Subject: Stepper motor for our machine axes

Hello,

We build small routers, plotters and bench robots. We need a two-phase stepper motor that turns their screws and belts by counted steps, without feedback. We expect to take 200,000 a year.

It has to fit our NEMA 23 brackets: four holes on a 47.14 mm square, a pilot 38.1 mm across and 1.6 mm high, and a seat for a flange of at most 57 mm square. Some machines use M5 screws from the front and others from behind, so a head or a nut needs room behind the flange. Our pulleys and couplings have a 6.35 mm bore, a hub of up to 15 mm and one set screw, and they must come off again for service. The shaft ends 20.6 mm in front of the mounting face. Behind that face there is 62 mm of room. The motor may weigh 0.8 kg at most.

The controllers count 200 full steps to a turn. The drivers run from 24 to 48 V, regulate the current to 3.0 A a phase and have screw terminals, so we need at least 250 mm of free lead. With both phases at 3.0 A the motor must hold 1.0 N·m. It may stand like that for hours in still air at 40 °C, and its case must stay below 90 °C.

A belt pulls sideways on the shaft with up to 75 N, 15 mm in front of the mounting face. Along the shaft there is up to 15 N, either way. Somebody will tug at the leads; allow 30 N on all of them together.

The machines stand indoors and dry, but there are dust and chips about. Nothing larger than 1 mm may reach the windings or the rotor.

Regards

---

**200 steps from a plain magnet**

A step is 1.8°, so two phases need a magnetic pattern that repeats every 7.2°: 50 pole pairs. A rotor with the poles magnetised into its rim would carry 100 of them. On the 35 mm or so that fits in this frame, each would be π × 35 / 100 = 1.1 mm wide, too fine to magnetise with useful depth. A toothed rotor without a magnet is simpler, but it holds nothing without current and gives less torque for the same copper. I choose the hybrid: one ring magnet, magnetised along the axis, between two steel cores of 50 teeth. One core is all north and the other all south. Turned half a tooth apart, they show 100 alternating poles.

The stator gets eight poles of six teeth. Neighbouring poles are 45° apart, which is 6.25 rotor teeth, so the second phase always stands a quarter tooth off. That quarter is the step. The stator teeth have a pitch of 6.9° instead of 7.2°, so that those of one pole do not all line up at once; this is meant to soften the detent.

The shaft is stainless steel 303. A carbon steel shaft would join the two cores and short the magnet. Each pole is 5 mm wide and its flux splits two ways, so the yoke is 2.5 mm thick at the flats of the frame.

**Copper against heat**

Standing still at 3.0 A in 40 °C air is the hard thermal case. The outside, without the mounting face, is about 0.0145 m²; at 10 W/m²K it sheds 0.145 W per kelvin. One 0.6 mm wire with 34 turns a pole gives about 0.8 ohm a phase and 2 × 3² × 0.8 = 14 W, a rise of nearly 100 K. The case would pass 130 °C, so that loses. I wind two 0.6 mm wires in hand, 25 turns a pole. The current density is 3.0 / 0.565 = 5.3 A/mm², the phase has 0.3 ohm, and the heat is 5.4 W cold, or about 6.8 W once the copper is hot. The rise is then about 47 K.

The price is 75 ampere-turns a pole instead of 102. I win most of that back with a small air gap, 0.06 mm a side, and a 3 mm NdFeB magnet. My magnetic estimate is 1.2 N·m.

The coils are needle wound in place. That asks for a 2 mm slot mouth and a 2 mm lane all the way to the yoke. Two moulded insulators, pushed in from the ends, line the slots with 0.7 mm walls and carry the cheeks that hold the end turns.

**Keeping 0.06 mm open**

Everything between rotor and stator eats into this gap. Locating the bells on the outside of the stack is easy to machine, but then the error between stamped outside and bore counts too. So a 34.98 mm spigot on each bell enters the 35 mm bore itself, and each bell's spigot and bearing pocket are turned in one chucking. At nominal sizes the spigot can shift by 0.010 mm and the bearing by 0.005 mm, which leaves 0.045 mm before bearing runout. Bore, rotor, spigots and pockets are held to IT6. With every size at its limit I estimate just over 0.01 mm, to be confirmed by gauging.

The bearings are 608s, 43.5 mm apart. Their 22 mm rings pass through the bore, so the finished rotor drops in from the front. The belt puts 75 × 63.5 / 43.5 = 110 N on the front one. It bends the shaft between the bearings by about 0.005 mm, reckoned as 8 mm throughout. The nominal gap can spare that; with sizes at their limits it has to be tested.

A wave washer behind the rear bearing pushes the rotor forward with 36 N against a shoulder in the front bell. That exceeds the 15 N working load, so the rotor stays put. A picked shim takes up the scatter of the stacked lengths.

Both cores are pressed against a collar on the shaft. The collar is 3.1 mm long and the magnet 3 mm, so the brittle magnet never takes the press load.

**Screws in a crowded corner**

An M5 head or nut needs about 4.4 mm of radius round each mounting hole. I scallop the corners of stack and bells over their full length behind the 5 mm flange, which leaves 4.56 mm. Screws to hold the motor together would like those same corners. They move beside them instead, to ±16.2 and ±24.9 mm, with 1.1 mm of steel left to the scallop. There the 6.8 mm head pockets just cut through the flange's edge, so I open them fully to it. The heads sit 0.4 mm below the mounting face.

Four M3 x 45 screws run through the stack into tapped holes of the rear bell, with 4.5 mm of full thread engaged. At 0.5 N·m each clamps with roughly 0.5 / (0.2 × 0.003) = 830 N, and friction, at 4 × 830 × 0.1 × 0.025 = 8 N·m, carries the torque reaction of 1.2 N·m easily.

Milled bells would do for a hundred motors. At 200,000 a year I die cast them in A380 and turn only the fits and faces. That asks for draft, rounded inside corners and at least 0.3 mm of stock on the fits. Stack and cores are stamped from 0.5 mm M400-50A and interlocked. The shaft is turned, then ground on its seats.

**Getting the leads out**

Leads soldered straight to the winding would put a tug on enamelled wire. Instead each phase is wound in one unbroken run between two pins in the rear insulator, and an FR4 ring joins the pins to the leads. Two cable ties bind the leads down on necks of this board, so a pull goes through the board into the four pins and bypasses the leads' solder joints. A rubber grommet in an open notch of the rear bell leads them out. About 300 mm stays free, with bare tips for the screw terminals.

This stack sets the rear length: a 6.3 mm rim, the 1 mm board, then leads and ties up to 9.65 mm, under a floor at 10 mm and a 2 mm wall. In front, 11 mm is enough. With 32 mm of stack the body is 55 mm.

**Order of assembly**

Rotor: press on the front core, glue the magnet, press on the rear core, then add spacers and bearings. Stator: insulators, pins, coils, varnish; the bore is honed after that. Leads are threaded through the grommet, soldered and tied on the loose board, which is then soldered to the pins. Washer and shim go into the rear bell, the stator follows with the grommet sliding into the notch, then rotor, front bell and screws. The front spigot is 0.7 mm into the bore before the washer is pressed. The magnet is magnetised only then, so the rotor goes in without being pulled aside. The label goes on last.

**Against the brief**

- Volume, 200,000 a year: met by the choice of processes.
- Bracket: met. Holes on 47.14 mm, pilot 38.1 x 1.6 mm, flange 56.4 mm, 4.56 mm free for M5 heads and nuts.
- Shaft end: met. It is 6.35 mm across and 20.6 mm long. A flat 17 mm long takes a 15 mm hub and keeps set-screw burrs below the round, so the hub comes off.
- Length 62 mm: met, 55 mm.
- Mass 0.8 kg: met on the estimate of 0.70 kg.
- 200 steps: met by the tooth count.
- Holding torque 1.0 N·m: estimated 1.2, to be tested.
- Case below 90 °C: about 87 °C estimated, to be tested.
- Driver, 24 to 48 V at 3.0 A: met. At rest a phase takes only 3.0 × 0.3 = 0.9 V, so the driver can regulate, and the leads are rated for 300 V.
- Free lead of 250 mm: met, 300 mm.
- Side load 75 N: the shaft bears it, with 1,125 N·mm / 25.1 mm³ = 45 MPa at the flange face. Even tripled for the notches at the step and the flat, that is 135 MPa, against about 240 MPa that 303 endures in rotating bending. Whether the rotor stays clear of the stator under it, with sizes at their limits, is to be tested.
- 15 N along the shaft: met either way.
- 30 N on the leads: to be tested. I reckon on 20 N a lead, enough when they share the pull but not if one takes it all. For that case the ties must be drawn up harder or doubled, which isn't in the model yet.
- Chips over 1 mm: met by clamped faces, grommet and bearing shields. There is no shaft seal, so fine dust can reach the bearings.

The trade-offs I accept: 0.3 ohm is low, so the motor needs a driver that regulates current and must never sit on a plain supply. The small gap demands IT6 work and a honed, wound stator. A push above about 50 N, as when a tight pulley is forced on, moves the shaft back 0.2 mm until the washer is flat; it then springs back.

design.py (build123d, millimetres) builds the pieces and their assembly, and ends with product, the parts list, where each made piece names the folder of its shop programs. Its other words: bodies: what moves as one, the first standing still; joins: how the copies of a body hold; joints: a tree, each at 0 in the pose drawn; flexible: thin and springy; order: each copy with the way it comes from, and how far; show: about six seconds of the product at work; in_place: wound, tied or threaded where it sits; yearly: how many are made in a year; spec: the ratings, loads, sizes and flows of such a product; harnesses: wires and cables with their ends, holds and runs, cut to length; tolerances: datums, sizes and fits that matter, by piece.

FILE: design.py
"""NEMA 23 hybrid stepper motor: 1.8 degrees, 3.0 A, four leads. The pieces' z runs along the shaft."""
from math import cos, pi, radians, sin, tan

from build123d import *


FRAME, FRONT_LENGTH, STACK_LENGTH, REAR_LENGTH = 56.4, 11, 32, 12
SCALLOP, SCALLOP_R, SHOULDER_R = 9.2, 4.6, 2.5  # room for an M5 cap screw's head, ISO 4762, or an M5 nut
STACK_MIDDLE = FRONT_LENGTH + STACK_LENGTH / 2
STACK_END = FRONT_LENGTH + STACK_LENGTH
LABEL_LENGTH, LABEL_WIDTH, LABEL_THICK = 30.5, 12.5, 0.1

# Mounting face and shaft end, to NEMA 23
FLANGE, FLANGE_R, MOUNT_PITCH, MOUNT_D = 5, 2, 47.14, 5.2
PILOT_D, PILOT_HEIGHT, SHAFT_HOLE_D, EDGE = 38.1, 1.6, 11, 0.3
OUTPUT_D, OUTPUT_LENGTH, FLAT_LENGTH, FLAT_DEPTH = 6.35, 20.6, 17, 0.5
SHAFT_CHAMFER, CENTRE_D = 0.6, 2.3

# Through screws: M3 with the pan head of ISO 7045 and the recess H1 of ISO 4757, bought longer than that standard lists
SCREW_PITCH, POCKET_D, POCKET_DEPTH = (32.4, 49.8), 6.8, 2.8
SCREW_D, HEAD_D, HEAD_HEIGHT, CROWN_R = 3, 5.6, 2.4, 1.3
CROSS_SPAN, CROSS_ARM, CROSS_CORE, CROSS_DEPTH, CROSS_SLOPE = 3, 0.6, 1.4, 1.7, 26.5
SCREW_LENGTH, THREAD_PITCH = 45, 0.5
CLEARANCE_D, TAP_DRILL_D, TAP_DEPTH, DRILL_DEPTH = 3.4, SCREW_D - THREAD_PITCH, 7, 8.5

# Stator lamination; YOKE and SHOE are the distances of the slot's walls from the axis
BORE_D, YOKE, SHOE, POLES, POLE_WIDTH, SLOT_MOUTH = 35, 25.7, 19.3, 8, 5, 2
POLE_TEETH, POLE_TOOTH_PITCH, POLE_GAP_WIDTH, POLE_GAP_DEPTH = 6, 6.9, 1.3, 0.8
SHEET, SEAM, PUNCH_R = 0.5, 0.1, 0.3
POLE_ANGLE, HALF_POLE_ANGLE = 360 / POLES, 180 / POLES

# Rotor: four steps to each of 50 teeth make 1.8 degrees a step
AIR_GAP, ROTOR_TEETH, ROTOR_GAP_WIDTH, ROTOR_GAP_DEPTH, ROTOR_FLANK = 0.06, 50, 1.35, 1.1, 10
ROTOR_D = BORE_D - 2 * AIR_GAP
CORE_LENGTH, CORE_BORE, CORE_FIT = 12.5, 9, 0.018
INDEX_D, INDEX_PITCH = 3, 20
MAGNET_D, MAGNET_BORE, MAGNET_THICK, GLUE_LINE = 32.5, 11.3, 3, 0.05  # 1.2 T, of a grade for 150 C, magnetised along the axis
COLLAR_D, COLLAR_LENGTH, UNDERCUT_D, UNDERCUT_WIDTH = 11, MAGNET_THICK + 2 * GLUE_LINE, 8.6, 1
SPACER_D, SPACER_BORE, SPACER_LENGTH = 12, 8.2, 4.2

# Shielded ball bearing 608
BEARING_BORE, BEARING_D, BEARING_WIDTH = 8, 22, 7
INNER_RING_D, OUTER_RING_BORE, BALL_CIRCLE, BALL_D = 12.5, 17.5, 15, 4
JOURNAL_D, BEARING_SEAT_D = BEARING_BORE + 0.005, BEARING_D + 0.01  # k5 and H7

# The wave washer pushes the rotor forward with 36 N; pressed flat, 0.2 further on, it bears 1100 MPa and springs back
WASHER_D, WASHER_BORE, WASHER_THICK, WASHER_FREE, WASHER_ROOM = 21.6, 16, 0.3, 1, 0.5
# A shim to DIN 988 is picked for each motor, 0.1 to 1 thick, to take up the scatter of the three stacks
SHIM_D, SHIM_THICK = 21.8, 0.5

# Places along the shaft, from the flange face
FRONT_BEARING, LEAD_IN = 1.5, 1
ROTOR_START = FRONT_BEARING + BEARING_WIDTH + SPACER_LENGTH
COLLAR_START = ROTOR_START + CORE_LENGTH
COLLAR_END = COLLAR_START + COLLAR_LENGTH
ROTOR_END = COLLAR_END + CORE_LENGTH
REAR_BEARING = ROTOR_END + SPACER_LENGTH
WASHER_START = REAR_BEARING + BEARING_WIDTH + SHIM_THICK
SEAT_START, SEAT_END, SHAFT_END = ROTOR_START + 1.5 * LEAD_IN, ROTOR_END - 1.5 * LEAD_IN, REAR_BEARING + BEARING_WIDTH + 0.5

# Inside of the bells, from the face that seats on the stack
STOCK, DRAFT, CORE_DRAFT, CAST_R = 0.4, 1.5, 3, 0.8
ROOM, FRONT_ROOM_DEPTH, REAR_ROOM_DEPTH = 26.5, 7, 10
SPIGOT_D, SPIGOT_BORE, SPIGOT_HEIGHT, SPIGOT_RUNOUT = BORE_D - 0.02, 31.4, 1.2, 0.3
HUB_D, HUB_DROP, GROOVE_DEPTH, REAR_HOLE_D = 26, 1.5, 6.5, 10
FRONT_SEAT_DEPTH, REAR_SEAT_DEPTH = FRONT_LENGTH - FRONT_BEARING, WASHER_START + WASHER_ROOM - STACK_END
RELIEF_DEPTH = 11.2
NOTCH_WIDTH, NOTCH_WALL, NOTCH_REBATE, REBATE_DEPTH = 12, 1, 1.5, 7

# Insulators, coils and board, from the end of the stack
# LINER is the room that a liner's wall takes with its play and draft, and the thickness of rim, cheeks and saddles
LINER, LINER_WALL, LINER_PLAY, LINER_R, MOULD_DRAFT, SHUT_OFF = 0.85, 0.7, 0.01, 0.3, 0.5, 3
LINER_FACE, LINER_LENGTH, RIM_HEIGHT, CHEEK_R = LINER_PLAY + LINER_WALL, STACK_LENGTH / 2 - 0.3, 6.3, 5
# Two wires in hand, in nine layers of up to seven wires; the copper fills half of the lined slot
COIL_TURNS, STRANDS, WIRE_D, COIL_BUILD = 25, 2, 0.6, 5.2
PHASE_POLES = {"A": (-2, 0, 2, 4), "B": (1, -1, -3, -5)}  # in the order of winding, counted from the pole at the grommet
AMPS, PHASE_OHMS = 3.0, 0.3  # 5.3 A/mm2, which it bears in still air; both phases hold 1.2 N m
DRIVER_VOLTS = 24
PIN_D, PIN_LENGTH, PIN_DEPTH, PIN_FIT, PIN_RADIUS = 1, 7, 3, 0.05, 26.1
POST_D, POST_HEIGHT, RIM_GAP = 2.2, 4, 5
PIN_ANGLES = [k * HALF_POLE_ANGLE for k in (-3, -7, 7, 3)]  # A+, A-, B-, B+; uneven, so that the board goes on one way only
BOARD_THICK, BOARD_BORE, BOARD_R, PIN_HOLE_D = 1, 38, 3, 1.2

# The winding wire outside the coils, from the end of the stack
WINDING_WIRE = f"{STRANDS * pi * WIRE_D ** 2 / 4:.2f} mm2 enamelled orange"
TAIL_LEVEL, TAIL_ROOT, TAIL_LENGTH = (POST_HEIGHT + RIM_HEIGHT) / 2, 5.5, 3
LINK_RADIUS, LINK_LEVEL, LINK_LENGTH = SHOE + LINER + WIRE_D, 5.6, 23
# A link's reach each way, and its height and angle of rise at the coils: A crosses under B in the slots, and B under the ties
LINK_ENDS = {"A": (9.7, 0.8, 45), "B": (11.4, 4.1, 10)}

# Flying leads of 20 AWG in irradiated PVC to UL 1430 (300 V), in the order of the pins
LEAD_WIRE, LEAD_COLOURS = "AWG20 PVC 105 C", {"A+": "black", "A-": "green", "B-": "blue", "B+": "red"}
LEAD_D, LEAD_GRIP_D, LEAD_PITCH, PAD_RADII, PAD_ANGLE, PAD_RISE = 1.75, 1.5, 2.5, (20.8, 23.6), 55, 10
LEAD_LEVEL = RIM_HEIGHT + BOARD_THICK + LEAD_D / 2
PAD_TO_TIE, TIE_TO_GROMMET = (11, 12.5), (12, 10)  # in the inner and the outer lane
# Outside, they droop to a taped gather and go on twisted, 300 in all
FAN_LENGTHS, TWISTED_LENGTH, BUNDLE_D = (24, 24.5, 25.5, 26.5), 275, 2.4 * LEAD_D
GATHER_DISTANCE, GATHER_HEIGHT, DROOP = FRAME / 2 + 23, FRAME / 2 - 8, 40
HANK_R, HANK_PITCH, HANK_TURNS = 26.5, 5, 2
# A cable tie, drawn up with 25 N, holds each of its two leads against a pull of about 20 N
TIE_WIDTH, TIE_THICK, TIE_HEAD, TIE_BITE, TIE_RADIUS, TIE_SLOT = 2, 0.8, 3, 0.2, 21.5, (1.2, 2.6)
TIE_ANGLES = (-HALF_POLE_ANGLE, HALF_POLE_ANGLE)
GROMMET_LIP, GROMMET_SQUEEZE = 1.5, 1.15


def slope(angle):
    return tan(radians(angle))


def polar(radius, across, angle):
    """A point of the first pole, turned on by angle."""
    c, s = cos(radians(angle)), sin(radians(angle))
    return radius * c - across * s, radius * s + across * c


SCREWS = [(x * SCREW_PITCH[0] / 2, y * SCREW_PITCH[1] / 2) for x, y in ((1, 1), (-1, 1), (-1, -1), (1, -1))]
PINS = [polar(PIN_RADIUS, 0, angle) for angle in PIN_ANGLES]
# Each lead's place in the grommet, the side of the board that it turns to, and its lane there: 0 inner, 1 outer
LEADS = [(side * (lane + 0.5) * LEAD_PITCH, side, lane) for side, lane in ((-1, 1), (-1, 0), (1, 0), (1, 1))]


def level(z):
    return Plane.XY.offset(z)


def edges_at(shape, z):
    return [e for e in shape.edges() if abs(e.bounding_box().min.Z - z) + e.bounding_box().size.Z < 1e-3]


def octagon(apothem, corner=0):
    with BuildSketch() as sketch:
        RegularPolygon(apothem, POLES, major_radius=False, rotation=HALF_POLE_ANGLE)
        if corner:
            fillet(sketch.vertices(), corner)
    return sketch.sketch


def body_outline():
    """The square of the stack and bells, scalloped behind the mounting holes."""
    with BuildSketch() as sketch:
        Rectangle(FRAME, FRAME)
        with GridLocations(FRAME, FRAME, 2, 2):
            RectangleRounded(2 * SCALLOP, 2 * SCALLOP, SCALLOP_R, mode=Mode.SUBTRACT)
        fillet([v for v in sketch.vertices() if max(abs(v.X), abs(v.Y)) > FRAME / 2 - 0.01], SHOULDER_R)
    return sketch.sketch


def drafted(sketch, start, end, angle):
    """The sketch, true to size at start and narrowing toward end."""
    with BuildPart() as prism:
        with BuildSketch(level(start)):
            add(sketch)
        extrude(amount=end - start, taper=angle)
    return prism.part


def turned(points):
    """An outline of (radius, z) revolved about z."""
    with BuildPart() as solid:
        with BuildSketch(Plane.XZ):
            Polygon(*points, align=None)
        revolve(axis=Axis.Z)
    return solid.part


def bell_hollow(room_depth, seat_depth):
    """What the die's core leaves in a bell: coil room, a groove behind the spigot, and the bearing pocket."""
    lean = slope(CORE_DRAFT)
    spigot, pocket = SPIGOT_D / 2 + STOCK, BEARING_SEAT_D / 2 - STOCK / 2
    with BuildPart() as hollow:
        add(drafted(octagon(ROOM, 3), SPIGOT_HEIGHT, -room_depth, CORE_DRAFT))
        add(turned([(0, SPIGOT_HEIGHT), (spigot, SPIGOT_HEIGHT),
                    (spigot + (SPIGOT_HEIGHT + room_depth) * lean, -room_depth), (0, -room_depth)]), mode=Mode.SUBTRACT)
        fillet(edges_at(hollow, -room_depth), CAST_R)
        with BuildSketch(Plane.XZ) as section:
            Polygon((0, SPIGOT_HEIGHT), (SPIGOT_BORE / 2, SPIGOT_HEIGHT),
                    (SPIGOT_BORE / 2 - (SPIGOT_HEIGHT + GROOVE_DEPTH) * lean, -GROOVE_DEPTH),
                    (HUB_D / 2 + (GROOVE_DEPTH - HUB_DROP) * lean, -GROOVE_DEPTH), (HUB_D / 2, -HUB_DROP),
                    (pocket - 0.1, -HUB_DROP), (pocket - 0.1 - (seat_depth - STOCK - HUB_DROP) * lean, STOCK - seat_depth),
                    (0, STOCK - seat_depth), align=None)
            fillet([v for v in section.vertices() if v.X > 0 and v.Y < -HUB_DROP - 1], CAST_R)
        revolve(axis=Axis.Z)
    return hollow.part


def bell_boss():
    """The metal above the seating face, of which the hollow leaves the spigot."""
    return turned([(0, 0), (ROOM - 1, 0), (ROOM - 1, SPIGOT_HEIGHT), (0, SPIGOT_HEIGHT)])


def bell_turning(seat_depth):
    """What one chucking takes off a bell: seating face, spigot and bearing seat."""
    spigot, seat, top = SPIGOT_D / 2, BEARING_SEAT_D / 2, SPIGOT_HEIGHT
    with BuildPart() as cut:
        add(turned([(spigot - EDGE, top), (spigot, top - EDGE), (spigot, -SPIGOT_RUNOUT), (spigot + 2, -SPIGOT_RUNOUT),
                    (spigot + 2, 0), (FRAME, 0), (FRAME, top)]))
        add(turned([(0, -HUB_DROP), (seat + EDGE, -HUB_DROP), (seat, -HUB_DROP - EDGE), (seat, -seat_depth), (0, -seat_depth)]))
    return cut.part


def front_casting():
    """The front bell as it leaves the die, which parts at the back of the flange."""
    face, parting = -FRONT_LENGTH, FLANGE - FRONT_LENGTH
    skin, nose = face - STOCK, face - PILOT_HEIGHT
    relief, hole, mount = OUTER_RING_BORE / 2, SHAFT_HOLE_D / 2 - STOCK, MOUNT_D / 2
    with BuildSketch() as square:
        RectangleRounded(FRAME, FRAME, FLANGE_R)
    with BuildPart() as bell:
        add(drafted(square.sketch, parting, skin, DRAFT))
        add(drafted(body_outline(), parting, STOCK, DRAFT))
        add(bell_boss())
        add(turned([(0, skin), (PILOT_D / 2 + STOCK, skin), (PILOT_D / 2 + STOCK - 0.1, nose), (0, nose)]))
        add(bell_hollow(FRONT_ROOM_DEPTH, FRONT_SEAT_DEPTH), mode=Mode.SUBTRACT)
        # Relief that clears the bearing's inner ring, and the shaft hole
        with BuildSketch(Plane.XZ) as section:
            Polygon((0, STOCK - FRONT_SEAT_DEPTH), (relief, STOCK - FRONT_SEAT_DEPTH), (relief - 0.2, -RELIEF_DEPTH),
                    (hole, -RELIEF_DEPTH), (hole - 0.1, nose), (0, nose), align=None)
            fillet(section.vertices().sort_by_distance((relief, -RELIEF_DEPTH))[0], CAST_R)
        revolve(axis=Axis.Z, mode=Mode.SUBTRACT)
        # Cored mounting holes, each with a chamfered mouth
        with GridLocations(MOUNT_PITCH, MOUNT_PITCH, 2, 2):
            add(turned([(0, parting), (mount, parting), (mount + 0.15, face + 0.2), (mount + 0.35, face),
                        (mount + 0.4, skin), (0, skin)]), mode=Mode.SUBTRACT)
        # Screw pockets, open to the top and bottom edges
        with BuildSketch(level(skin)):
            with GridLocations(SCREW_PITCH[0], SCREW_PITCH[1] + POCKET_D, 2, 2):
                SlotCenterToCenter(POCKET_D, POCKET_D, rotation=90)
        extrude(amount=POCKET_DEPTH + STOCK, taper=CORE_DRAFT, mode=Mode.SUBTRACT)
        fillet([e for e in bell.edges(Select.LAST) if e.bounding_box().size.Z > POCKET_DEPTH
                and abs(e.center().Y) > FRAME / 2 - 0.5], CAST_R)
    return bell.part


def make_front_bell():
    face, nose = -FRONT_LENGTH, -FRONT_LENGTH - PILOT_HEIGHT
    pilot, hole = PILOT_D / 2, SHAFT_HOLE_D / 2
    with BuildPart() as bell:
        add(front_casting())
        add(bell_turning(FRONT_SEAT_DEPTH), mode=Mode.SUBTRACT)
        # Flange face and NEMA 23 pilot
        add(turned([(pilot - EDGE, nose), (pilot, nose + EDGE), (pilot, face), (FRAME, face), (FRAME, nose)]), mode=Mode.SUBTRACT)
        add(turned([(0, nose), (hole + EDGE, nose), (hole, nose + EDGE), (hole, face), (0, face)]), mode=Mode.SUBTRACT)
        with Locations(*SCREWS):
            Hole(CLEARANCE_D / 2)
    return bell.part


def lead_notch():
    # Rebated inside for the grommet's inner lip
    inner, step, outer = YOKE - 1, FRAME / 2 - NOTCH_WALL, FRAME / 2 + 2
    with BuildPart() as notch:
        for end, width, depth in ((outer, NOTCH_WIDTH, REAR_ROOM_DEPTH), (step, NOTCH_WIDTH + 2 * NOTCH_REBATE, REBATE_DEPTH)):
            with BuildSketch(level(GROMMET_SQUEEZE)):
                with Locations((inner, 0)):
                    Rectangle(end - inner, width, align=(Align.MIN, Align.CENTER))
            extrude(amount=-GROMMET_SQUEEZE - depth, taper=CORE_DRAFT)
    return notch.part


def rear_casting():
    """The rear bell as it leaves the die, which parts at the seating face."""
    with BuildPart() as bell:
        add(drafted(body_outline(), STOCK, -REAR_LENGTH, DRAFT))
        fillet(edges_at(bell, -REAR_LENGTH), CAST_R)
        add(bell_boss())
        add(bell_hollow(REAR_ROOM_DEPTH, REAR_SEAT_DEPTH), mode=Mode.SUBTRACT)
        add(lead_notch(), mode=Mode.SUBTRACT)
        add(turned([(0, STOCK - REAR_SEAT_DEPTH), (REAR_HOLE_D / 2 + 0.2, STOCK - REAR_SEAT_DEPTH),
                    (REAR_HOLE_D / 2, -REAR_LENGTH), (0, -REAR_LENGTH)]), mode=Mode.SUBTRACT)
    return bell.part


def make_rear_bell():
    with BuildPart() as bell:
        add(rear_casting())
        add(bell_turning(REAR_SEAT_DEPTH), mode=Mode.SUBTRACT)
        with Locations(*SCREWS):
            CounterBoreHole(TAP_DRILL_D / 2, SCREW_D / 2, TAP_DEPTH, DRILL_DEPTH)  # tapped M3
    return bell.part


def lane_edge(x):
    """How far shoe, cheek and coil reach from a pole's centre line at x: the needle's lane is as wide as the mouth throughout."""
    return x * slope(HALF_POLE_ANGLE) - SLOT_MOUTH / 2 / cos(radians(HALF_POLE_ANGLE))


def slot_outline(inset=0):
    """One side of a winding slot that lies about x, from the shoe's tip out, with its walls moved in by inset."""
    shoe, yoke, pole = SHOE + inset, YOKE - inset, POLE_WIDTH / 2 + inset
    corners = [(shoe, lane_edge(shoe)), (shoe, pole), (yoke, pole), (yoke, yoke * slope(HALF_POLE_ANGLE))]
    return [polar(x, y, -HALF_POLE_ANGLE) for x, y in corners]


def both_sides(points):
    """An outline that ends on x, continued by its mirror image."""
    return points + [(x, -y) for x, y in points[-2::-1]]


def make_stator_stack(bore=BORE_D):
    # Drawn solid, without the dimples that interlock its sheets
    with BuildSketch() as slot:
        Polygon(*both_sides([(BORE_D / 2 - 1, -SLOT_MOUTH / 2), *slot_outline()]), align=None)
        fillet(slot.vertices(), PUNCH_R)
    gap_angles = [k * POLE_ANGLE + (n - POLE_TEETH / 2) * POLE_TOOTH_PITCH for k in range(POLES) for n in range(1, POLE_TEETH)]
    with BuildPart() as seam:
        with BuildSketch():
            Rectangle(FRAME + 1, FRAME + 1)
            add(offset(body_outline(), -SEAM, mode=Mode.PRIVATE), mode=Mode.SUBTRACT)
        extrude(amount=SEAM / 2, both=True)
    with BuildPart() as stack:
        with BuildSketch():
            add(body_outline())
            Circle(bore / 2, mode=Mode.SUBTRACT)
            with PolarLocations(0, POLES, HALF_POLE_ANGLE):
                add(slot.sketch, mode=Mode.SUBTRACT)
            with Locations([Rot(Z=angle) * Pos(BORE_D / 2, 0) for angle in gap_angles]):
                SlotOverall(2 * POLE_GAP_DEPTH, POLE_GAP_WIDTH, mode=Mode.SUBTRACT)
            with Locations(*SCREWS):
                Circle(CLEARANCE_D / 2, mode=Mode.SUBTRACT)
        extrude(amount=STACK_LENGTH)
        # The seams that the sheets' rolled edges leave outside, drawn square
        with Locations([(0, 0, k * SHEET) for k in range(1, round(STACK_LENGTH / SHEET))]):
            add(seam.part, mode=Mode.SUBTRACT)
    return stack.part


def make_rotor_core(stock=0):
    with BuildSketch() as gap:
        Trapezoid(ROTOR_GAP_WIDTH + 2 * ROTOR_GAP_DEPTH * slope(ROTOR_FLANK), 2 * ROTOR_GAP_DEPTH, 90 - ROTOR_FLANK, rotation=90)
        fillet(gap.vertices(), PUNCH_R)
    with BuildPart() as core:
        with BuildSketch():
            Circle(ROTOR_D / 2 + stock)
            Circle(CORE_BORE / 2 - stock, mode=Mode.SUBTRACT)
            with PolarLocations(ROTOR_D / 2, ROTOR_TEETH, 180 / ROTOR_TEETH):
                add(gap.sketch, mode=Mode.SUBTRACT)
            # For the pins of the press tool, which set the cores half a tooth apart
            with PolarLocations(INDEX_PITCH / 2, 2):
                Circle(INDEX_D / 2, mode=Mode.SUBTRACT)
        extrude(amount=CORE_LENGTH)
    return core.part


def make_magnet(stock=0):
    with BuildPart() as magnet:
        Cylinder(MAGNET_D / 2, MAGNET_THICK + 2 * stock)
        Hole(MAGNET_BORE / 2)
    return magnet.part


def shaft_ends():
    """(radius, z) from the tip and from the rear end to the collar; each step up is a lead-in for what is pressed on."""
    output, journal, seat = OUTPUT_D / 2, JOURNAL_D / 2, (CORE_BORE + CORE_FIT) / 2
    front = [(output - SHAFT_CHAMFER, -OUTPUT_LENGTH), (output, SHAFT_CHAMFER - OUTPUT_LENGTH), (output, 0),
             (journal, LEAD_IN), (journal, SEAT_START - LEAD_IN), (seat, SEAT_START), (seat, COLLAR_START - UNDERCUT_WIDTH)]
    rear = [(journal - EDGE, SHAFT_END), (journal, SHAFT_END - EDGE), (journal, SEAT_END + LEAD_IN), (seat, SEAT_END),
            (seat, COLLAR_END + UNDERCUT_WIDTH)]
    return front, rear


def make_shaft():
    centre_depth, undercut = CENTRE_D / 2 / slope(30), UNDERCUT_D / 2
    front, rear = shaft_ends()
    # Both cores are pressed home against the collar, so that the magnet round it takes no load
    collar = [(undercut, COLLAR_START - UNDERCUT_WIDTH), (undercut, COLLAR_START), (COLLAR_D / 2, COLLAR_START),
              (COLLAR_D / 2, COLLAR_END), (undercut, COLLAR_END), (undercut, COLLAR_END + UNDERCUT_WIDTH)]
    with BuildPart() as shaft:
        add(turned([(0, centre_depth - OUTPUT_LENGTH), (CENTRE_D / 2, -OUTPUT_LENGTH), *front, *collar, *rear[::-1],
                    (CENTRE_D / 2, SHAFT_END), (0, SHAFT_END - centre_depth)]))
        with Locations((0, OUTPUT_D / 2 - FLAT_DEPTH, -OUTPUT_LENGTH)):
            Box(OUTPUT_D, OUTPUT_D, FLAT_LENGTH, align=(Align.CENTER, Align.MIN, Align.MIN), mode=Mode.SUBTRACT)
    return shaft.part


def make_spacer():
    with BuildPart() as spacer:
        with BuildSketch():
            Circle(SPACER_D / 2)
            Circle(SPACER_BORE / 2, mode=Mode.SUBTRACT)
        extrude(amount=SPACER_LENGTH, taper=1)
    return spacer.part


def needle_lane():
    """The lane through the liner of a slot that lies about x. Its sides lean, since the mould's halves shut on them."""
    with BuildSketch() as plan:
        Rectangle(FRAME, SLOT_MOUTH, align=(Align.MIN, Align.CENTER))
    return drafted(plan.sketch, 0, -LINER_LENGTH, -SHUT_OFF)


def coil_rooms():
    """The two coil sides' room in that liner; it narrows with the liner, so that the wall is even."""
    with BuildSketch() as room:
        Polygon(*both_sides(slot_outline(LINER_FACE)), align=None)
        fillet([v for v in room.vertices() if abs(v.Y) > SLOT_MOUTH], LINER_R)
    with BuildPart() as rooms:
        add(drafted(room.sketch, 0, -LINER_LENGTH, MOULD_DRAFT))
        add(needle_lane(), mode=Mode.SUBTRACT)
    return rooms.part


def make_front_insulator():
    """Slot liners below z = 0; above it a rim, and on each pole a saddle and a cheek that hold the coil."""
    with BuildSketch() as slot:
        Polygon(*both_sides(slot_outline(LINER_PLAY)), align=None)
        fillet(slot.vertices().sort_by(lambda v: abs(abs(v.Y) - SLOT_MOUTH / 2))[2:], LINER_R)
    with BuildPart() as lane:
        # The lane deepens toward the tip, so the wall at its end starts thicker
        add(drafted(octagon(YOKE - 2 * LINER + LINER_WALL), 0, -LINER_LENGTH, -MOULD_DRAFT), rotation=(0, 0, HALF_POLE_ANGLE))
        add(needle_lane(), mode=Mode.INTERSECT)
    with BuildPart() as liner:
        add(drafted(slot.sketch, 0, -LINER_LENGTH, MOULD_DRAFT))
        add(coil_rooms(), mode=Mode.SUBTRACT)
        add(lane.part, mode=Mode.SUBTRACT)
    with BuildPart() as pole_end:
        with BuildSketch():
            side = [(x, lane_edge(x)) for x in (SHOE + LINER_FACE - LINER, SHOE + LINER_FACE)]
            Polygon(*[(x, -y) for x, y in side], *side[::-1], align=None)
        extrude(amount=RIM_HEIGHT, taper=MOULD_DRAFT)
        with BuildSketch(Plane.YZ):
            RectangleRounded(2 * lane_edge(SHOE + 2 * LINER), 2 * (RIM_HEIGHT + EDGE), CHEEK_R)
        extrude(amount=YOKE, mode=Mode.INTERSECT)
        with BuildSketch(Plane.YZ.offset(SHOE + LINER / 2)) as saddle:
            Rectangle(POLE_WIDTH + 2 * LINER_FACE, LINER, align=(Align.CENTER, Align.MIN))
            fillet(saddle.vertices().group_by(Axis.Y)[-1], LINER - 0.1)
        extrude(amount=YOKE - SHOE - LINER)
    with BuildPart() as insulator:
        add(drafted(octagon(YOKE - LINER_FACE + LINER), 0, RIM_HEIGHT, MOULD_DRAFT))
        add(drafted(octagon(YOKE - LINER_FACE), 0, RIM_HEIGHT, -MOULD_DRAFT), mode=Mode.SUBTRACT)
        with PolarLocations(0, POLES):
            add(pole_end.part)
        with PolarLocations(0, POLES, HALF_POLE_ANGLE):
            add(liner.part)
    return insulator.part


def make_rear_insulator():
    """The front insulator with four posts for the terminal pins; gaps in the rim let the needle wrap the wire round them."""
    with BuildPart() as insulator:
        add(make_front_insulator())
        with BuildSketch(level(POST_HEIGHT)):
            with Locations([Rot(Z=angle) * Pos(PIN_RADIUS, 0) for angle in PIN_ANGLES]):
                Rectangle(RIM_GAP, RIM_GAP)
        extrude(amount=RIM_HEIGHT, taper=-MOULD_DRAFT, mode=Mode.SUBTRACT)
        with BuildSketch():
            with Locations(*PINS):
                Circle(POST_D / 2)
        extrude(amount=POST_HEIGHT, taper=MOULD_DRAFT)
        with Locations([(x, y, POST_HEIGHT) for x, y in PINS]):
            Hole((PIN_D - PIN_FIT) / 2, PIN_DEPTH)
    return insulator.part


def make_terminal_pin():
    # Without its knurl
    with BuildPart() as pin:
        Cylinder(PIN_D / 2, PIN_LENGTH, align=(Align.CENTER, Align.CENTER, Align.MIN))
    return pin.part


def make_coil():
    """The room that the winding of one pole fills, out to the needle's lane; z runs outward."""
    eye, depth = (POLE_WIDTH + 2 * LINER, STACK_LENGTH + 2 * LINER), YOKE - SHOE - 2 * LINER
    build = lane_edge(YOKE - LINER) - eye[0] / 2
    with BuildPart() as coil:
        with BuildSketch(level(depth)):
            RectangleRounded(eye[0] + 2 * build, eye[1] + 2 * build, LINER + build)
        extrude(amount=-depth, taper=HALF_POLE_ANGLE)
        with BuildSketch():
            RectangleRounded(eye[0] + 2 * COIL_BUILD, eye[1] + 2 * COIL_BUILD, LINER + COIL_BUILD)
        extrude(amount=depth, mode=Mode.INTERSECT)
        with BuildSketch():
            RectangleRounded(*eye, LINER - 0.1)
        extrude(amount=depth, mode=Mode.SUBTRACT)
        fillet(edges_at(coil, 0) + edges_at(coil, depth), LINER_R)
    return coil.part


def board_outline():
    """A ring with two necks, each as wide as the pair of leads that is tied down on it."""
    with BuildSketch() as ring:
        add(octagon(YOKE, BOARD_R))
        Circle(BOARD_BORE / 2, mode=Mode.SUBTRACT)
        for angle in TIE_ANGLES:
            with Locations(Rot(Z=angle) * Pos(TIE_RADIUS + LEAD_D, 0)):
                RectangleRounded(*TIE_SLOT, 0.5, align=(Align.MIN, Align.CENTER), mode=Mode.SUBTRACT)
            with Locations(Rot(Z=angle) * Pos(TIE_RADIUS - LEAD_D, 0)):
                RectangleRounded(2 * TIE_SLOT[0], TIE_SLOT[1], 0.5, align=(Align.MAX, Align.CENTER), mode=Mode.SUBTRACT)
    return ring.sketch


def make_terminal_board():
    with BuildPart() as board:
        with BuildSketch():
            add(board_outline())
            with Locations(*PINS):
                Circle(PIN_HOLE_D / 2, mode=Mode.SUBTRACT)
        extrude(amount=BOARD_THICK)
    return board.part


def make_cable_tie():
    """As drawn tight round a neck of the board and two leads, with its tail cut off; z = 0 is the board's underside."""
    height = BOARD_THICK + LEAD_D - TIE_BITE
    with BuildPart() as tie:
        with BuildSketch(Plane.XZ):
            with Locations((0, height / 2)):
                RectangleRounded(2 * (LEAD_D + TIE_THICK), height + 2 * TIE_THICK, TIE_THICK + 0.2)
                Rectangle(2 * LEAD_D, height, mode=Mode.SUBTRACT)
        extrude(amount=TIE_WIDTH / 2, both=True)
        with Locations((LEAD_D, 0, BOARD_THICK)):
            Box(TIE_HEAD, TIE_HEAD, height + TIE_THICK - BOARD_THICK, align=(Align.MIN, Align.CENTER, Align.MIN))
    return tie.part


def make_grommet():
    """Fills the rear bell's notch, with a lip on each side of the wall, and is squeezed by the stack."""
    inner, outer = YOKE + 0.2, FRAME / 2
    with BuildPart() as grommet:
        add(lead_notch())
        with Locations((inner, 0, GROMMET_SQUEEZE)):
            Box(outer - inner, FRAME, FRAME, align=(Align.MIN, Align.CENTER, Align.MAX), mode=Mode.INTERSECT)
        with BuildSketch(Plane.YZ.offset(outer)) as lip:
            with Locations((0, GROMMET_SQUEEZE)):
                Rectangle(NOTCH_WIDTH + 2 * GROMMET_LIP, GROMMET_SQUEEZE + REAR_ROOM_DEPTH + GROMMET_LIP, align=(Align.CENTER, Align.MAX))
            fillet(lip.vertices().group_by(Axis.Y)[0], GROMMET_LIP)
        extrude(amount=GROMMET_LIP)
        # Holes that grip the leads, each with a lead-in
        with Locations([Plane.YZ.offset(outer + GROMMET_LIP) * Pos(y, -LEAD_LEVEL) for y, _, _ in LEADS]):
            CounterSinkHole(LEAD_GRIP_D / 2, LEAD_GRIP_D / 2 + EDGE, counter_sink_angle=60)
    return grommet.part


def make_label():
    with BuildPart() as label:
        with BuildSketch():
            Rectangle(LABEL_WIDTH, LABEL_LENGTH)
        extrude(amount=LABEL_THICK)
    return label.part


def make_bearing_inner():
    with BuildPart() as ring:
        Cylinder(INNER_RING_D / 2, BEARING_WIDTH, align=(Align.CENTER, Align.CENTER, Align.MIN))
        Hole(BEARING_BORE / 2)
        with Locations((0, 0, BEARING_WIDTH / 2)):
            Torus(BALL_CIRCLE / 2, BALL_D / 2 + 0.05, mode=Mode.SUBTRACT)
    return ring.part


def make_bearing_outer():
    # The outer ring with both shields, and the row of balls as one ring
    shield, land, outer = INNER_RING_D / 2 + 0.05, OUTER_RING_BORE / 2, BEARING_D / 2
    near = [(shield, EDGE), (land, EDGE), (land, 0), (outer - EDGE, 0), (outer, EDGE)]
    with BuildPart() as ring:
        add(turned(near + [(r, BEARING_WIDTH - z) for r, z in near[::-1]]))
        with Locations((0, 0, BEARING_WIDTH / 2)):
            Torus(BALL_CIRCLE / 2, BALL_D / 2)
    return ring.part


def make_wave_washer():
    rise = (WASHER_ROOM + 0.3 - WASHER_THICK) / 2
    rims = [Edge.make_spline([(*polar(d / 2, 0, a), rise * cos(radians(3 * a))) for a in range(0, 360, 15)], periodic=True,
                             parameters=list(range(25))) for d in (WASHER_BORE, WASHER_D)]
    with BuildPart() as washer:
        add(Solid.extrude(Face.make_surface_from_curves(*rims), (0, 0, WASHER_THICK)))
    return washer.part


def make_shim():
    with BuildPart() as shim:
        Cylinder(SHIM_D / 2, SHIM_THICK, align=(Align.CENTER, Align.CENTER, Align.MAX))
        Hole(WASHER_BORE / 2)
    return shim.part


def make_through_screw():
    with BuildPart() as wings:
        with BuildSketch(Plane.XZ):
            with Locations((0, HEAD_HEIGHT - CROSS_DEPTH / 2)):
                Trapezoid(CROSS_SPAN, CROSS_DEPTH, 90 - CROSS_SLOPE, rotation=180)
        extrude(amount=CROSS_ARM / 2, both=True)
    with BuildPart() as screw:
        Cylinder(HEAD_D / 2, HEAD_HEIGHT, align=(Align.CENTER, Align.CENTER, Align.MIN))
        fillet(edges_at(screw, HEAD_HEIGHT), CROWN_R)
        Cylinder(SCREW_D / 2, SCREW_LENGTH, align=(Align.CENTER, Align.CENTER, Align.MAX))
        chamfer(edges_at(screw, -SCREW_LENGTH), EDGE)
        with BuildSketch(level(HEAD_HEIGHT)):
            Rectangle(CROSS_CORE, CROSS_CORE, rotation=45)
        extrude(amount=-CROSS_DEPTH, taper=CROSS_SLOPE / 2, mode=Mode.SUBTRACT)
        with PolarLocations(0, 2, angular_range=180):
            add(wings.part, mode=Mode.SUBTRACT)
    return screw.part


# The motor lies on its side: the flange face is x = 0, and the leads leave toward +y.
MOTOR = Location(Plane(origin=(0, 0, FRAME / 2), x_dir=(0, 1, 0), z_dir=(1, 0, 0)))
FLIP = Rot(X=180)


def at(z):
    return MOTOR * Pos(0, 0, z)

if __name__ == "__main__":
    core, spacer, coil, screw = make_rotor_core(), make_spacer(), make_coil(), make_through_screw()
    inner_ring, outer_ring, pin, tie = make_bearing_inner(), make_bearing_outer(), make_terminal_pin(), make_cable_tie()
    bearings = [at(FRONT_BEARING), at(REAR_BEARING)]
    assembly = Compound(children=[
        at(FRONT_LENGTH) * make_front_bell(),  # Front bell-1
        at(FRONT_LENGTH) * make_stator_stack(),  # Stator stack-1
        at(STACK_END) * FLIP * make_rear_bell(),  # Rear bell-1
        at(FRONT_LENGTH) * FLIP * make_front_insulator(),  # Front insulator-1
        at(STACK_END) * make_rear_insulator(),  # Rear insulator-1
        *[at(STACK_MIDDLE) * pole * Location(Plane.YZ) * coil for pole in PolarLocations(SHOE + LINER, POLES)],  # Coil
        *[at(STACK_END + POST_HEIGHT - PIN_DEPTH) * Pos(x, y) * pin for x, y in PINS],  # Terminal pin
        at(STACK_END + RIM_HEIGHT) * make_terminal_board(),  # Terminal board-1
        *[at(STACK_END + RIM_HEIGHT) * Rot(Z=angle) * Pos(TIE_RADIUS, 0) * tie for angle in TIE_ANGLES],  # Cable tie
        at(STACK_END) * FLIP * make_grommet(),  # Grommet-1
        at(0) * make_shaft(),  # Shaft-1
        at(ROTOR_START) * core,  # Rotor core-1
        at((ROTOR_START + ROTOR_END) / 2) * make_magnet(),  # Magnet-1
        at(COLLAR_END) * Rot(Z=180 / ROTOR_TEETH) * core,  # Rotor core-2
        at(ROTOR_START) * FLIP * spacer,  # Spacer-1
        at(ROTOR_END) * spacer,  # Spacer-2
        *[place * inner_ring for place in bearings],  # Bearing inner ring
        *[place * outer_ring for place in bearings],  # Bearing outer ring
        at(WASHER_START) * make_shim(),  # Shim-1
        at(WASHER_START + (WASHER_ROOM - WASHER_THICK) / 2) * make_wave_washer(),  # Wave washer-1
        *[at(POCKET_DEPTH) * Pos(x, y) * FLIP * Rot(Z=30) * screw for x, y in SCREWS],  # Through screw
        Pos(STACK_MIDDLE, -FRAME / 2, FRAME / 2) * Rot(X=90) * make_label(),  # Label-1
    ])


def point(x, y, z):
    """A point of the motor, in the product's frame."""
    return [z, x, y + FRAME / 2]


def over(angle, radius, across, height):
    """A place behind the stack, over the pole or slot at angle."""
    return point(*polar(radius, across, angle), STACK_END + height)


def heading(angle, sense, rise=0):
    """The way across the pole or slot at angle, in that sense round the motor, climbing from the stack by rise degrees."""
    return [sin(radians(rise)), *polar(0, sense * cos(radians(rise)), angle)]


def hank(angle):
    x, y = polar(HANK_R - HANK_PITCH * angle / 360, 0, 180 - angle)
    lift = (GATHER_HEIGHT - BUNDLE_D / 2) * max(1 - angle / 90, 0) ** 2
    return [STACK_END + LEAD_LEVEL + HANK_R + x, GATHER_DISTANCE + y, BUNDLE_D / 2 + lift]


BACK, FRONT, OUT = [1, 0, 0], [-1, 0, 0], [0, 1, 0]
COILS = [f"Coil-{k + 1}" for k in range(POLES)]
TERMINAL_PINS = [f"Terminal pin-{k + 1}" for k in range(len(PINS))]
CABLE_TIES = [f"Cable tie-{k + 1}" for k in range(len(TIE_ANGLES))]
THROUGH_SCREWS = [f"Through screw-{k + 1}" for k in range(len(SCREWS))]


def phase_harness(phase, poles):
    """A phase is wound in one run, from its + pin round four poles in alternating senses to its - pin.
    Its tails are wrapped on the pins and dip soldered; its links lie behind the other phase's cheeks and are varnished there."""
    sense = 1 if poles[1] > poles[0] else -1
    reach, height, rise = LINK_ENDS[phase]
    knee = reach - (LINK_LEVEL - height) / slope(rise)
    ends, runs = {}, {}

    def coil_end(pole, which, place, out):
        coil = COILS[pole]
        ends[f"{coil} {which}"] = {"on": coil, "by": "lead", "at": place, "out": out}
        return f"{coil} {which}"

    for net, pole, which in ((f"{phase}+", poles[0], "start"), (f"{phase}-", poles[-1], "finish")):
        pin, angle = list(LEAD_COLOURS).index(net), pole * POLE_ANGLE
        radius, across = polar(*PINS[pin], -angle)
        side = 1 if across > 0 else -1
        ends[f"pin {net}"] = {"on": TERMINAL_PINS[pin], "by": "solder", "out": heading(angle, -side),
                              "at": over(angle, radius, across - side * PIN_D / 2, TAIL_LEVEL)}
        runs[net] = [f"pin {net}", TAIL_LENGTH,
                     coil_end(pole, which, over(angle, radius, side * TAIL_ROOT, TAIL_LEVEL), heading(angle, side))]
    for k, (pole, following) in enumerate(zip(poles, poles[1:]), 1):
        angle = (pole + sense) * POLE_ANGLE
        runs[f"{phase} link {k}"] = [
            coil_end(pole, "finish", over(angle, LINK_RADIUS, -sense * reach, height), heading(angle, sense, rise)),
            LINK_LENGTH, *[over(angle, LINK_RADIUS, side * knee, LINK_LEVEL) for side in (-sense, sense)],
            coil_end(following, "start", over(angle, LINK_RADIUS, sense * reach, height), heading(angle, -sense, rise))]
    return {"name": f"Phase {phase}", "after": COILS[poles[-1]], "ends": ends,
            "runs": [{"via": via, "dressed": True} for via in runs.values()],
            "wires": [[net, f"{via[0]}.1", f"{via[-1]}.1", WINDING_WIRE, AMPS] for net, via in runs.items()]}


def lead_harness():
    """Each lead lies flat on its pad, passes under a tie and sweeps out through its own hole of the grommet.
    Outside, the four are gathered and twisted; their tips are left free for the driver's screw terminals."""
    gather, *turns, tips = [hank(angle) for angle in range(0, 360 * HANK_TURNS + 1, 15)]
    ends = {"driver": {"by": "open", "at": tips, "out": [0, -1, 0], "row": BACK, "pitch": LEAD_D}}
    holds = {"gather": {"at": gather, "along": [0, *polar(1, 0, -DROOP)]}}
    runs, wires = [{"via": ["gather", TWISTED_LENGTH, *turns, "driver"], "cover": "twisted", "dressed": True}], []
    for k, ((net, colour), (y, side, lane)) in enumerate(zip(LEAD_COLOURS.items(), LEADS), 1):
        pad, tie, hole = f"pad {net}", f"tie {net}", f"grommet {net}"
        strap, angle = CABLE_TIES[side > 0], TIE_ANGLES[side > 0]
        ends[pad] = {"board": "Terminal board-1", "ref": f"J{k}", "out": heading(side * PAD_ANGLE, -side, PAD_RISE)}
        holds[tie] = {"by": strap, "after": strap, "along": heading(angle, -side),
                      "at": over(angle, TIE_RADIUS + (lane - 0.5) * LEAD_D, 0, LEAD_LEVEL)}
        holds[hole] = {"by": "Grommet-1", "at": over(0, FRAME / 2, y, LEAD_LEVEL), "along": OUT}
        runs.append([pad, PAD_TO_TIE[lane], tie, TIE_TO_GROMMET[lane], hole, FAN_LENGTHS[k - 1], "gather"])
        wires.append([net, f"{pad}.1", f"driver.{k}", f"{LEAD_WIRE} {colour}", AMPS])
    return {"name": "Leads", "after": "Terminal board-1", "ends": ends, "holds": holds, "runs": runs, "wires": wires}


product = {
    "name": "NEMA 23 hybrid stepper motor, 1.8 degrees, 3.0 A",
    "yearly": 200000,
    "pieces": {
        "Front bell": {"folder": "front_bell", "material": "aluminium A380", "finish": "aluminium"},
        "Rear bell": {"folder": "rear_bell", "material": "aluminium A380", "finish": "aluminium",
                      "threads": [{"male": False, "d": SCREW_D, "pitch": THREAD_PITCH, "from": [x, y, 0], "to": [x, y, -TAP_DEPTH]}
                                  for x, y in SCREWS]},
        "Stator stack": {"folder": "stator_stack", "material": "electrical steel M400-50A", "finish": "#302e2c paint"},
        "Front insulator": {"folder": "front_insulator", "material": "PA6 V0", "finish": "white plastic"},
        "Rear insulator": {"folder": "rear_insulator", "material": "PA6 V0", "finish": "white plastic"},
        "Coil": {"folder": "coil", "material": "copper winding", "finish": "copper"},
        "Terminal board": {"folder": "terminal_board", "material": "FR4", "finish": "green plastic"},
        "Grommet": {"folder": "grommet", "material": "rubber NBR", "finish": "black rubber"},
        "Shaft": {"folder": "shaft", "material": "stainless steel 303", "finish": "stainless steel"},
        "Rotor core": {"folder": "rotor_core", "material": "electrical steel M400-50A", "finish": "steel"},
        "Magnet": {"folder": "magnet", "material": "magnet NdFeB", "finish": "nickel"},
        "Spacer": {"folder": "spacer", "material": "PA6-GF30", "finish": "black plastic"},
        "Label": {"folder": "label", "material": "polyester film", "finish": "white plastic"},
        "Through screw": {"bought": f"long pan head screw M{SCREW_D} x {SCREW_LENGTH}, cross recess H1, class 4.8",
                          "material": "cold-heading steel C10C", "finish": "zinc steel",
                          "threads": [{"male": True, "d": SCREW_D, "pitch": THREAD_PITCH, "from": [0, 0, -SCREW_LENGTH], "to": [0, 0, 0]}]},
        "Bearing inner ring": {"bought": "BEARING 608"},
        "Bearing outer ring": {"bought": "BEARING 608"},
        "Wave washer": {"bought": f"wave washer {WASHER_BORE} x {WASHER_D} x {WASHER_THICK}, {WASHER_FREE} high, for a 608 bearing",
                        "material": "spring steel", "finish": "blackened steel", "flexible": True},
        "Shim": {"bought": f"shim ring DIN 988 {WASHER_BORE} x {BEARING_D} x {SHIM_THICK}", "material": "steel DC01", "finish": "steel"},
        "Terminal pin": {"bought": f"knurled terminal pin {PIN_D} x {PIN_LENGTH}, tinned", "material": "brass C260", "finish": "tin"},
        "Cable tie": {"bought": f"cable tie {TIE_WIDTH} x 60, heat-stabilised nylon", "material": "PA6", "finish": "black plastic",
                      "flexible": True},
    },
    "bodies": {"stator": ["Stator stack-1"],
               "rotor": ["Shaft-1", "Rotor core-1", "Rotor core-2", "Magnet-1", "Spacer-1", "Spacer-2",
                         "Bearing inner ring-1", "Bearing inner ring-2"]},
    "joins": [
        *[[f"{piece}-{k}", "Shaft-1", "press"] for piece in ("Rotor core", "Bearing inner ring") for k in (1, 2)],
        *[["Magnet-1", f"Rotor core-{k}", "glue"] for k in (1, 2)],
        *[[coil, f"{end} insulator-1", "glue"] for coil in COILS for end in ("Front", "Rear")],
        # Thread locker, against the shaking of the steps; the screws are tightened to 0.5 N m
        *[[screw, "Rear bell-1", "glue"] for screw in THROUGH_SCREWS],
        *[[pin, "Rear insulator-1", "press"] for pin in TERMINAL_PINS],
        *[[pin, "Terminal board-1", "solder"] for pin in TERMINAL_PINS],
        *[[tie, "Terminal board-1", "tie"] for tie in CABLE_TIES],
        ["Label-1", "Stator stack-1", "glue"],
    ],
    # Spigots, bearing seats, bore and rotor keep the air gap open all round; the core seats stay tight; the shaft end is to NEMA 23
    "tolerances": {
        **{bell: {"features": [{"at": [SPIGOT_D / 2, 0, EDGE], "size": "js6"},
                               {"at": [BEARING_SEAT_D / 2, 0, -BEARING_WIDTH], "size": "JS6"}]} for bell in ("Front bell", "Rear bell")},
        "Stator stack": {"features": [{"at": [0, 0, STACK_LENGTH / 2], "d": BORE_D, "size": "JS6"}]},
        "Rotor core": {"features": [{"at": [0, 0, CORE_LENGTH / 2], "d": ROTOR_D, "size": "js6"},
                                    {"at": [0, 0, CORE_LENGTH / 2], "d": CORE_BORE, "size": "H6"}]},
        "Shaft": {"features": [*[{"at": [(CORE_BORE + CORE_FIT) / 2, 0, start + CORE_LENGTH / 2], "size": "js6"}
                                 for start in (ROTOR_START, COLLAR_END)],
                               {"at": [0, -OUTPUT_D / 2, -OUTPUT_LENGTH / 2], "size": "h6"}]}},
    "joints": [{"name": "shaft", "type": "hinge", "on": "stator", "moves": "rotor", "at": point(0, 0, STACK_MIDDLE), "axis": BACK}],
    "harnesses": [*[phase_harness(phase, poles) for phase, poles in PHASE_POLES.items()], lead_harness()],
    "order": [
        {"group": "rotor", "steps": [
            {"put": ["Shaft-1"]},
            {"put": ["Rotor core-1"], "from": FRONT, "travel": 50},
            {"put": ["Magnet-1"], "from": BACK, "travel": 30},
            {"put": ["Rotor core-2"], "from": BACK, "travel": 30},
            {"put": ["Spacer-1"], "from": FRONT, "travel": 35},
            {"put": ["Spacer-2"], "from": BACK, "travel": 15},
            {"put": ["Bearing inner ring-1", "Bearing outer ring-1"], "from": FRONT, "travel": 32},
            {"put": ["Bearing inner ring-2", "Bearing outer ring-2"], "from": BACK, "travel": 10}]},
        # The leads are threaded through the grommet, soldered and tied down while the board is still loose
        {"group": "board", "steps": [
            {"put": ["Terminal board-1"]},
            {"put": CABLE_TIES, "in_place": "tied"}]},
        {"group": "stator", "steps": [
            {"put": ["Stator stack-1"]},
            {"put": ["Front insulator-1"], "from": FRONT, "travel": 20},
            {"put": ["Rear insulator-1"], "from": BACK, "travel": 20},
            {"put": TERMINAL_PINS, "from": BACK, "travel": 10},
            # Phase A's links wait on the winder's hooks until B is wound, and are then pressed down behind the cheeks
            {"put": COILS, "in_place": "wound"},
            # The bore is honed here, once the varnish has cured
            {"put": ["@board"], "from": BACK, "travel": 10},
            # The grommet is slid up the leads to the rim, and enters the rear bell's notch with the stator
            {"put": ["Grommet-1"], "from": OUT, "travel": 10}]},
        {"put": ["Rear bell-1"]},
        {"put": ["Wave washer-1"], "from": FRONT, "travel": 15},
        {"put": ["Shim-1"], "from": FRONT, "travel": 15},
        {"put": ["@stator"], "from": FRONT, "travel": 15},
        {"put": ["@rotor"], "from": FRONT, "travel": 55},
        {"put": ["Front bell-1"], "from": FRONT, "travel": 35},
        {"put": THROUGH_SCREWS, "from": FRONT, "travel": 55},
        {"put": ["Label-1"], "from": [0, -1, 0], "travel": 10},
    ],
    "show": [*[{"move": {"shaft": k * 90 / ROTOR_TEETH}, "seconds": 0.25} for k in range(1, 6)],
             {"move": {"shaft": 90}, "seconds": 0.8}, {"move": {"shaft": 720}, "seconds": 2.2, "steady": True},
             {"move": {"shaft": 0}, "seconds": 1.8}],
    # Volts and watts are those of the windings at rest
    "spec": {"size": [OUTPUT_LENGTH + STACK_END + REAR_LENGTH, None, FRAME], "grams": 700,
             "mates": [["Front bell-1", "NEMA 23"]], "volts": AMPS * PHASE_OHMS, "watts": 2 * AMPS ** 2 * PHASE_OHMS,
             "loads": [{"joint": "shaft", "newton_metres": 1.2},
                       {"on": "Shaft-1", "newtons": 75, "way": [0, 0, -1], "at": point(0, 0, -15)},
                       {"on": "Terminal board-1", "newtons": 30, "way": OUT},  # a pull on the leads
                       {"on": "Shaft-1", "newtons": 15, "way": BACK, "at": point(0, 0, -OUTPUT_LENGTH)}]},
}
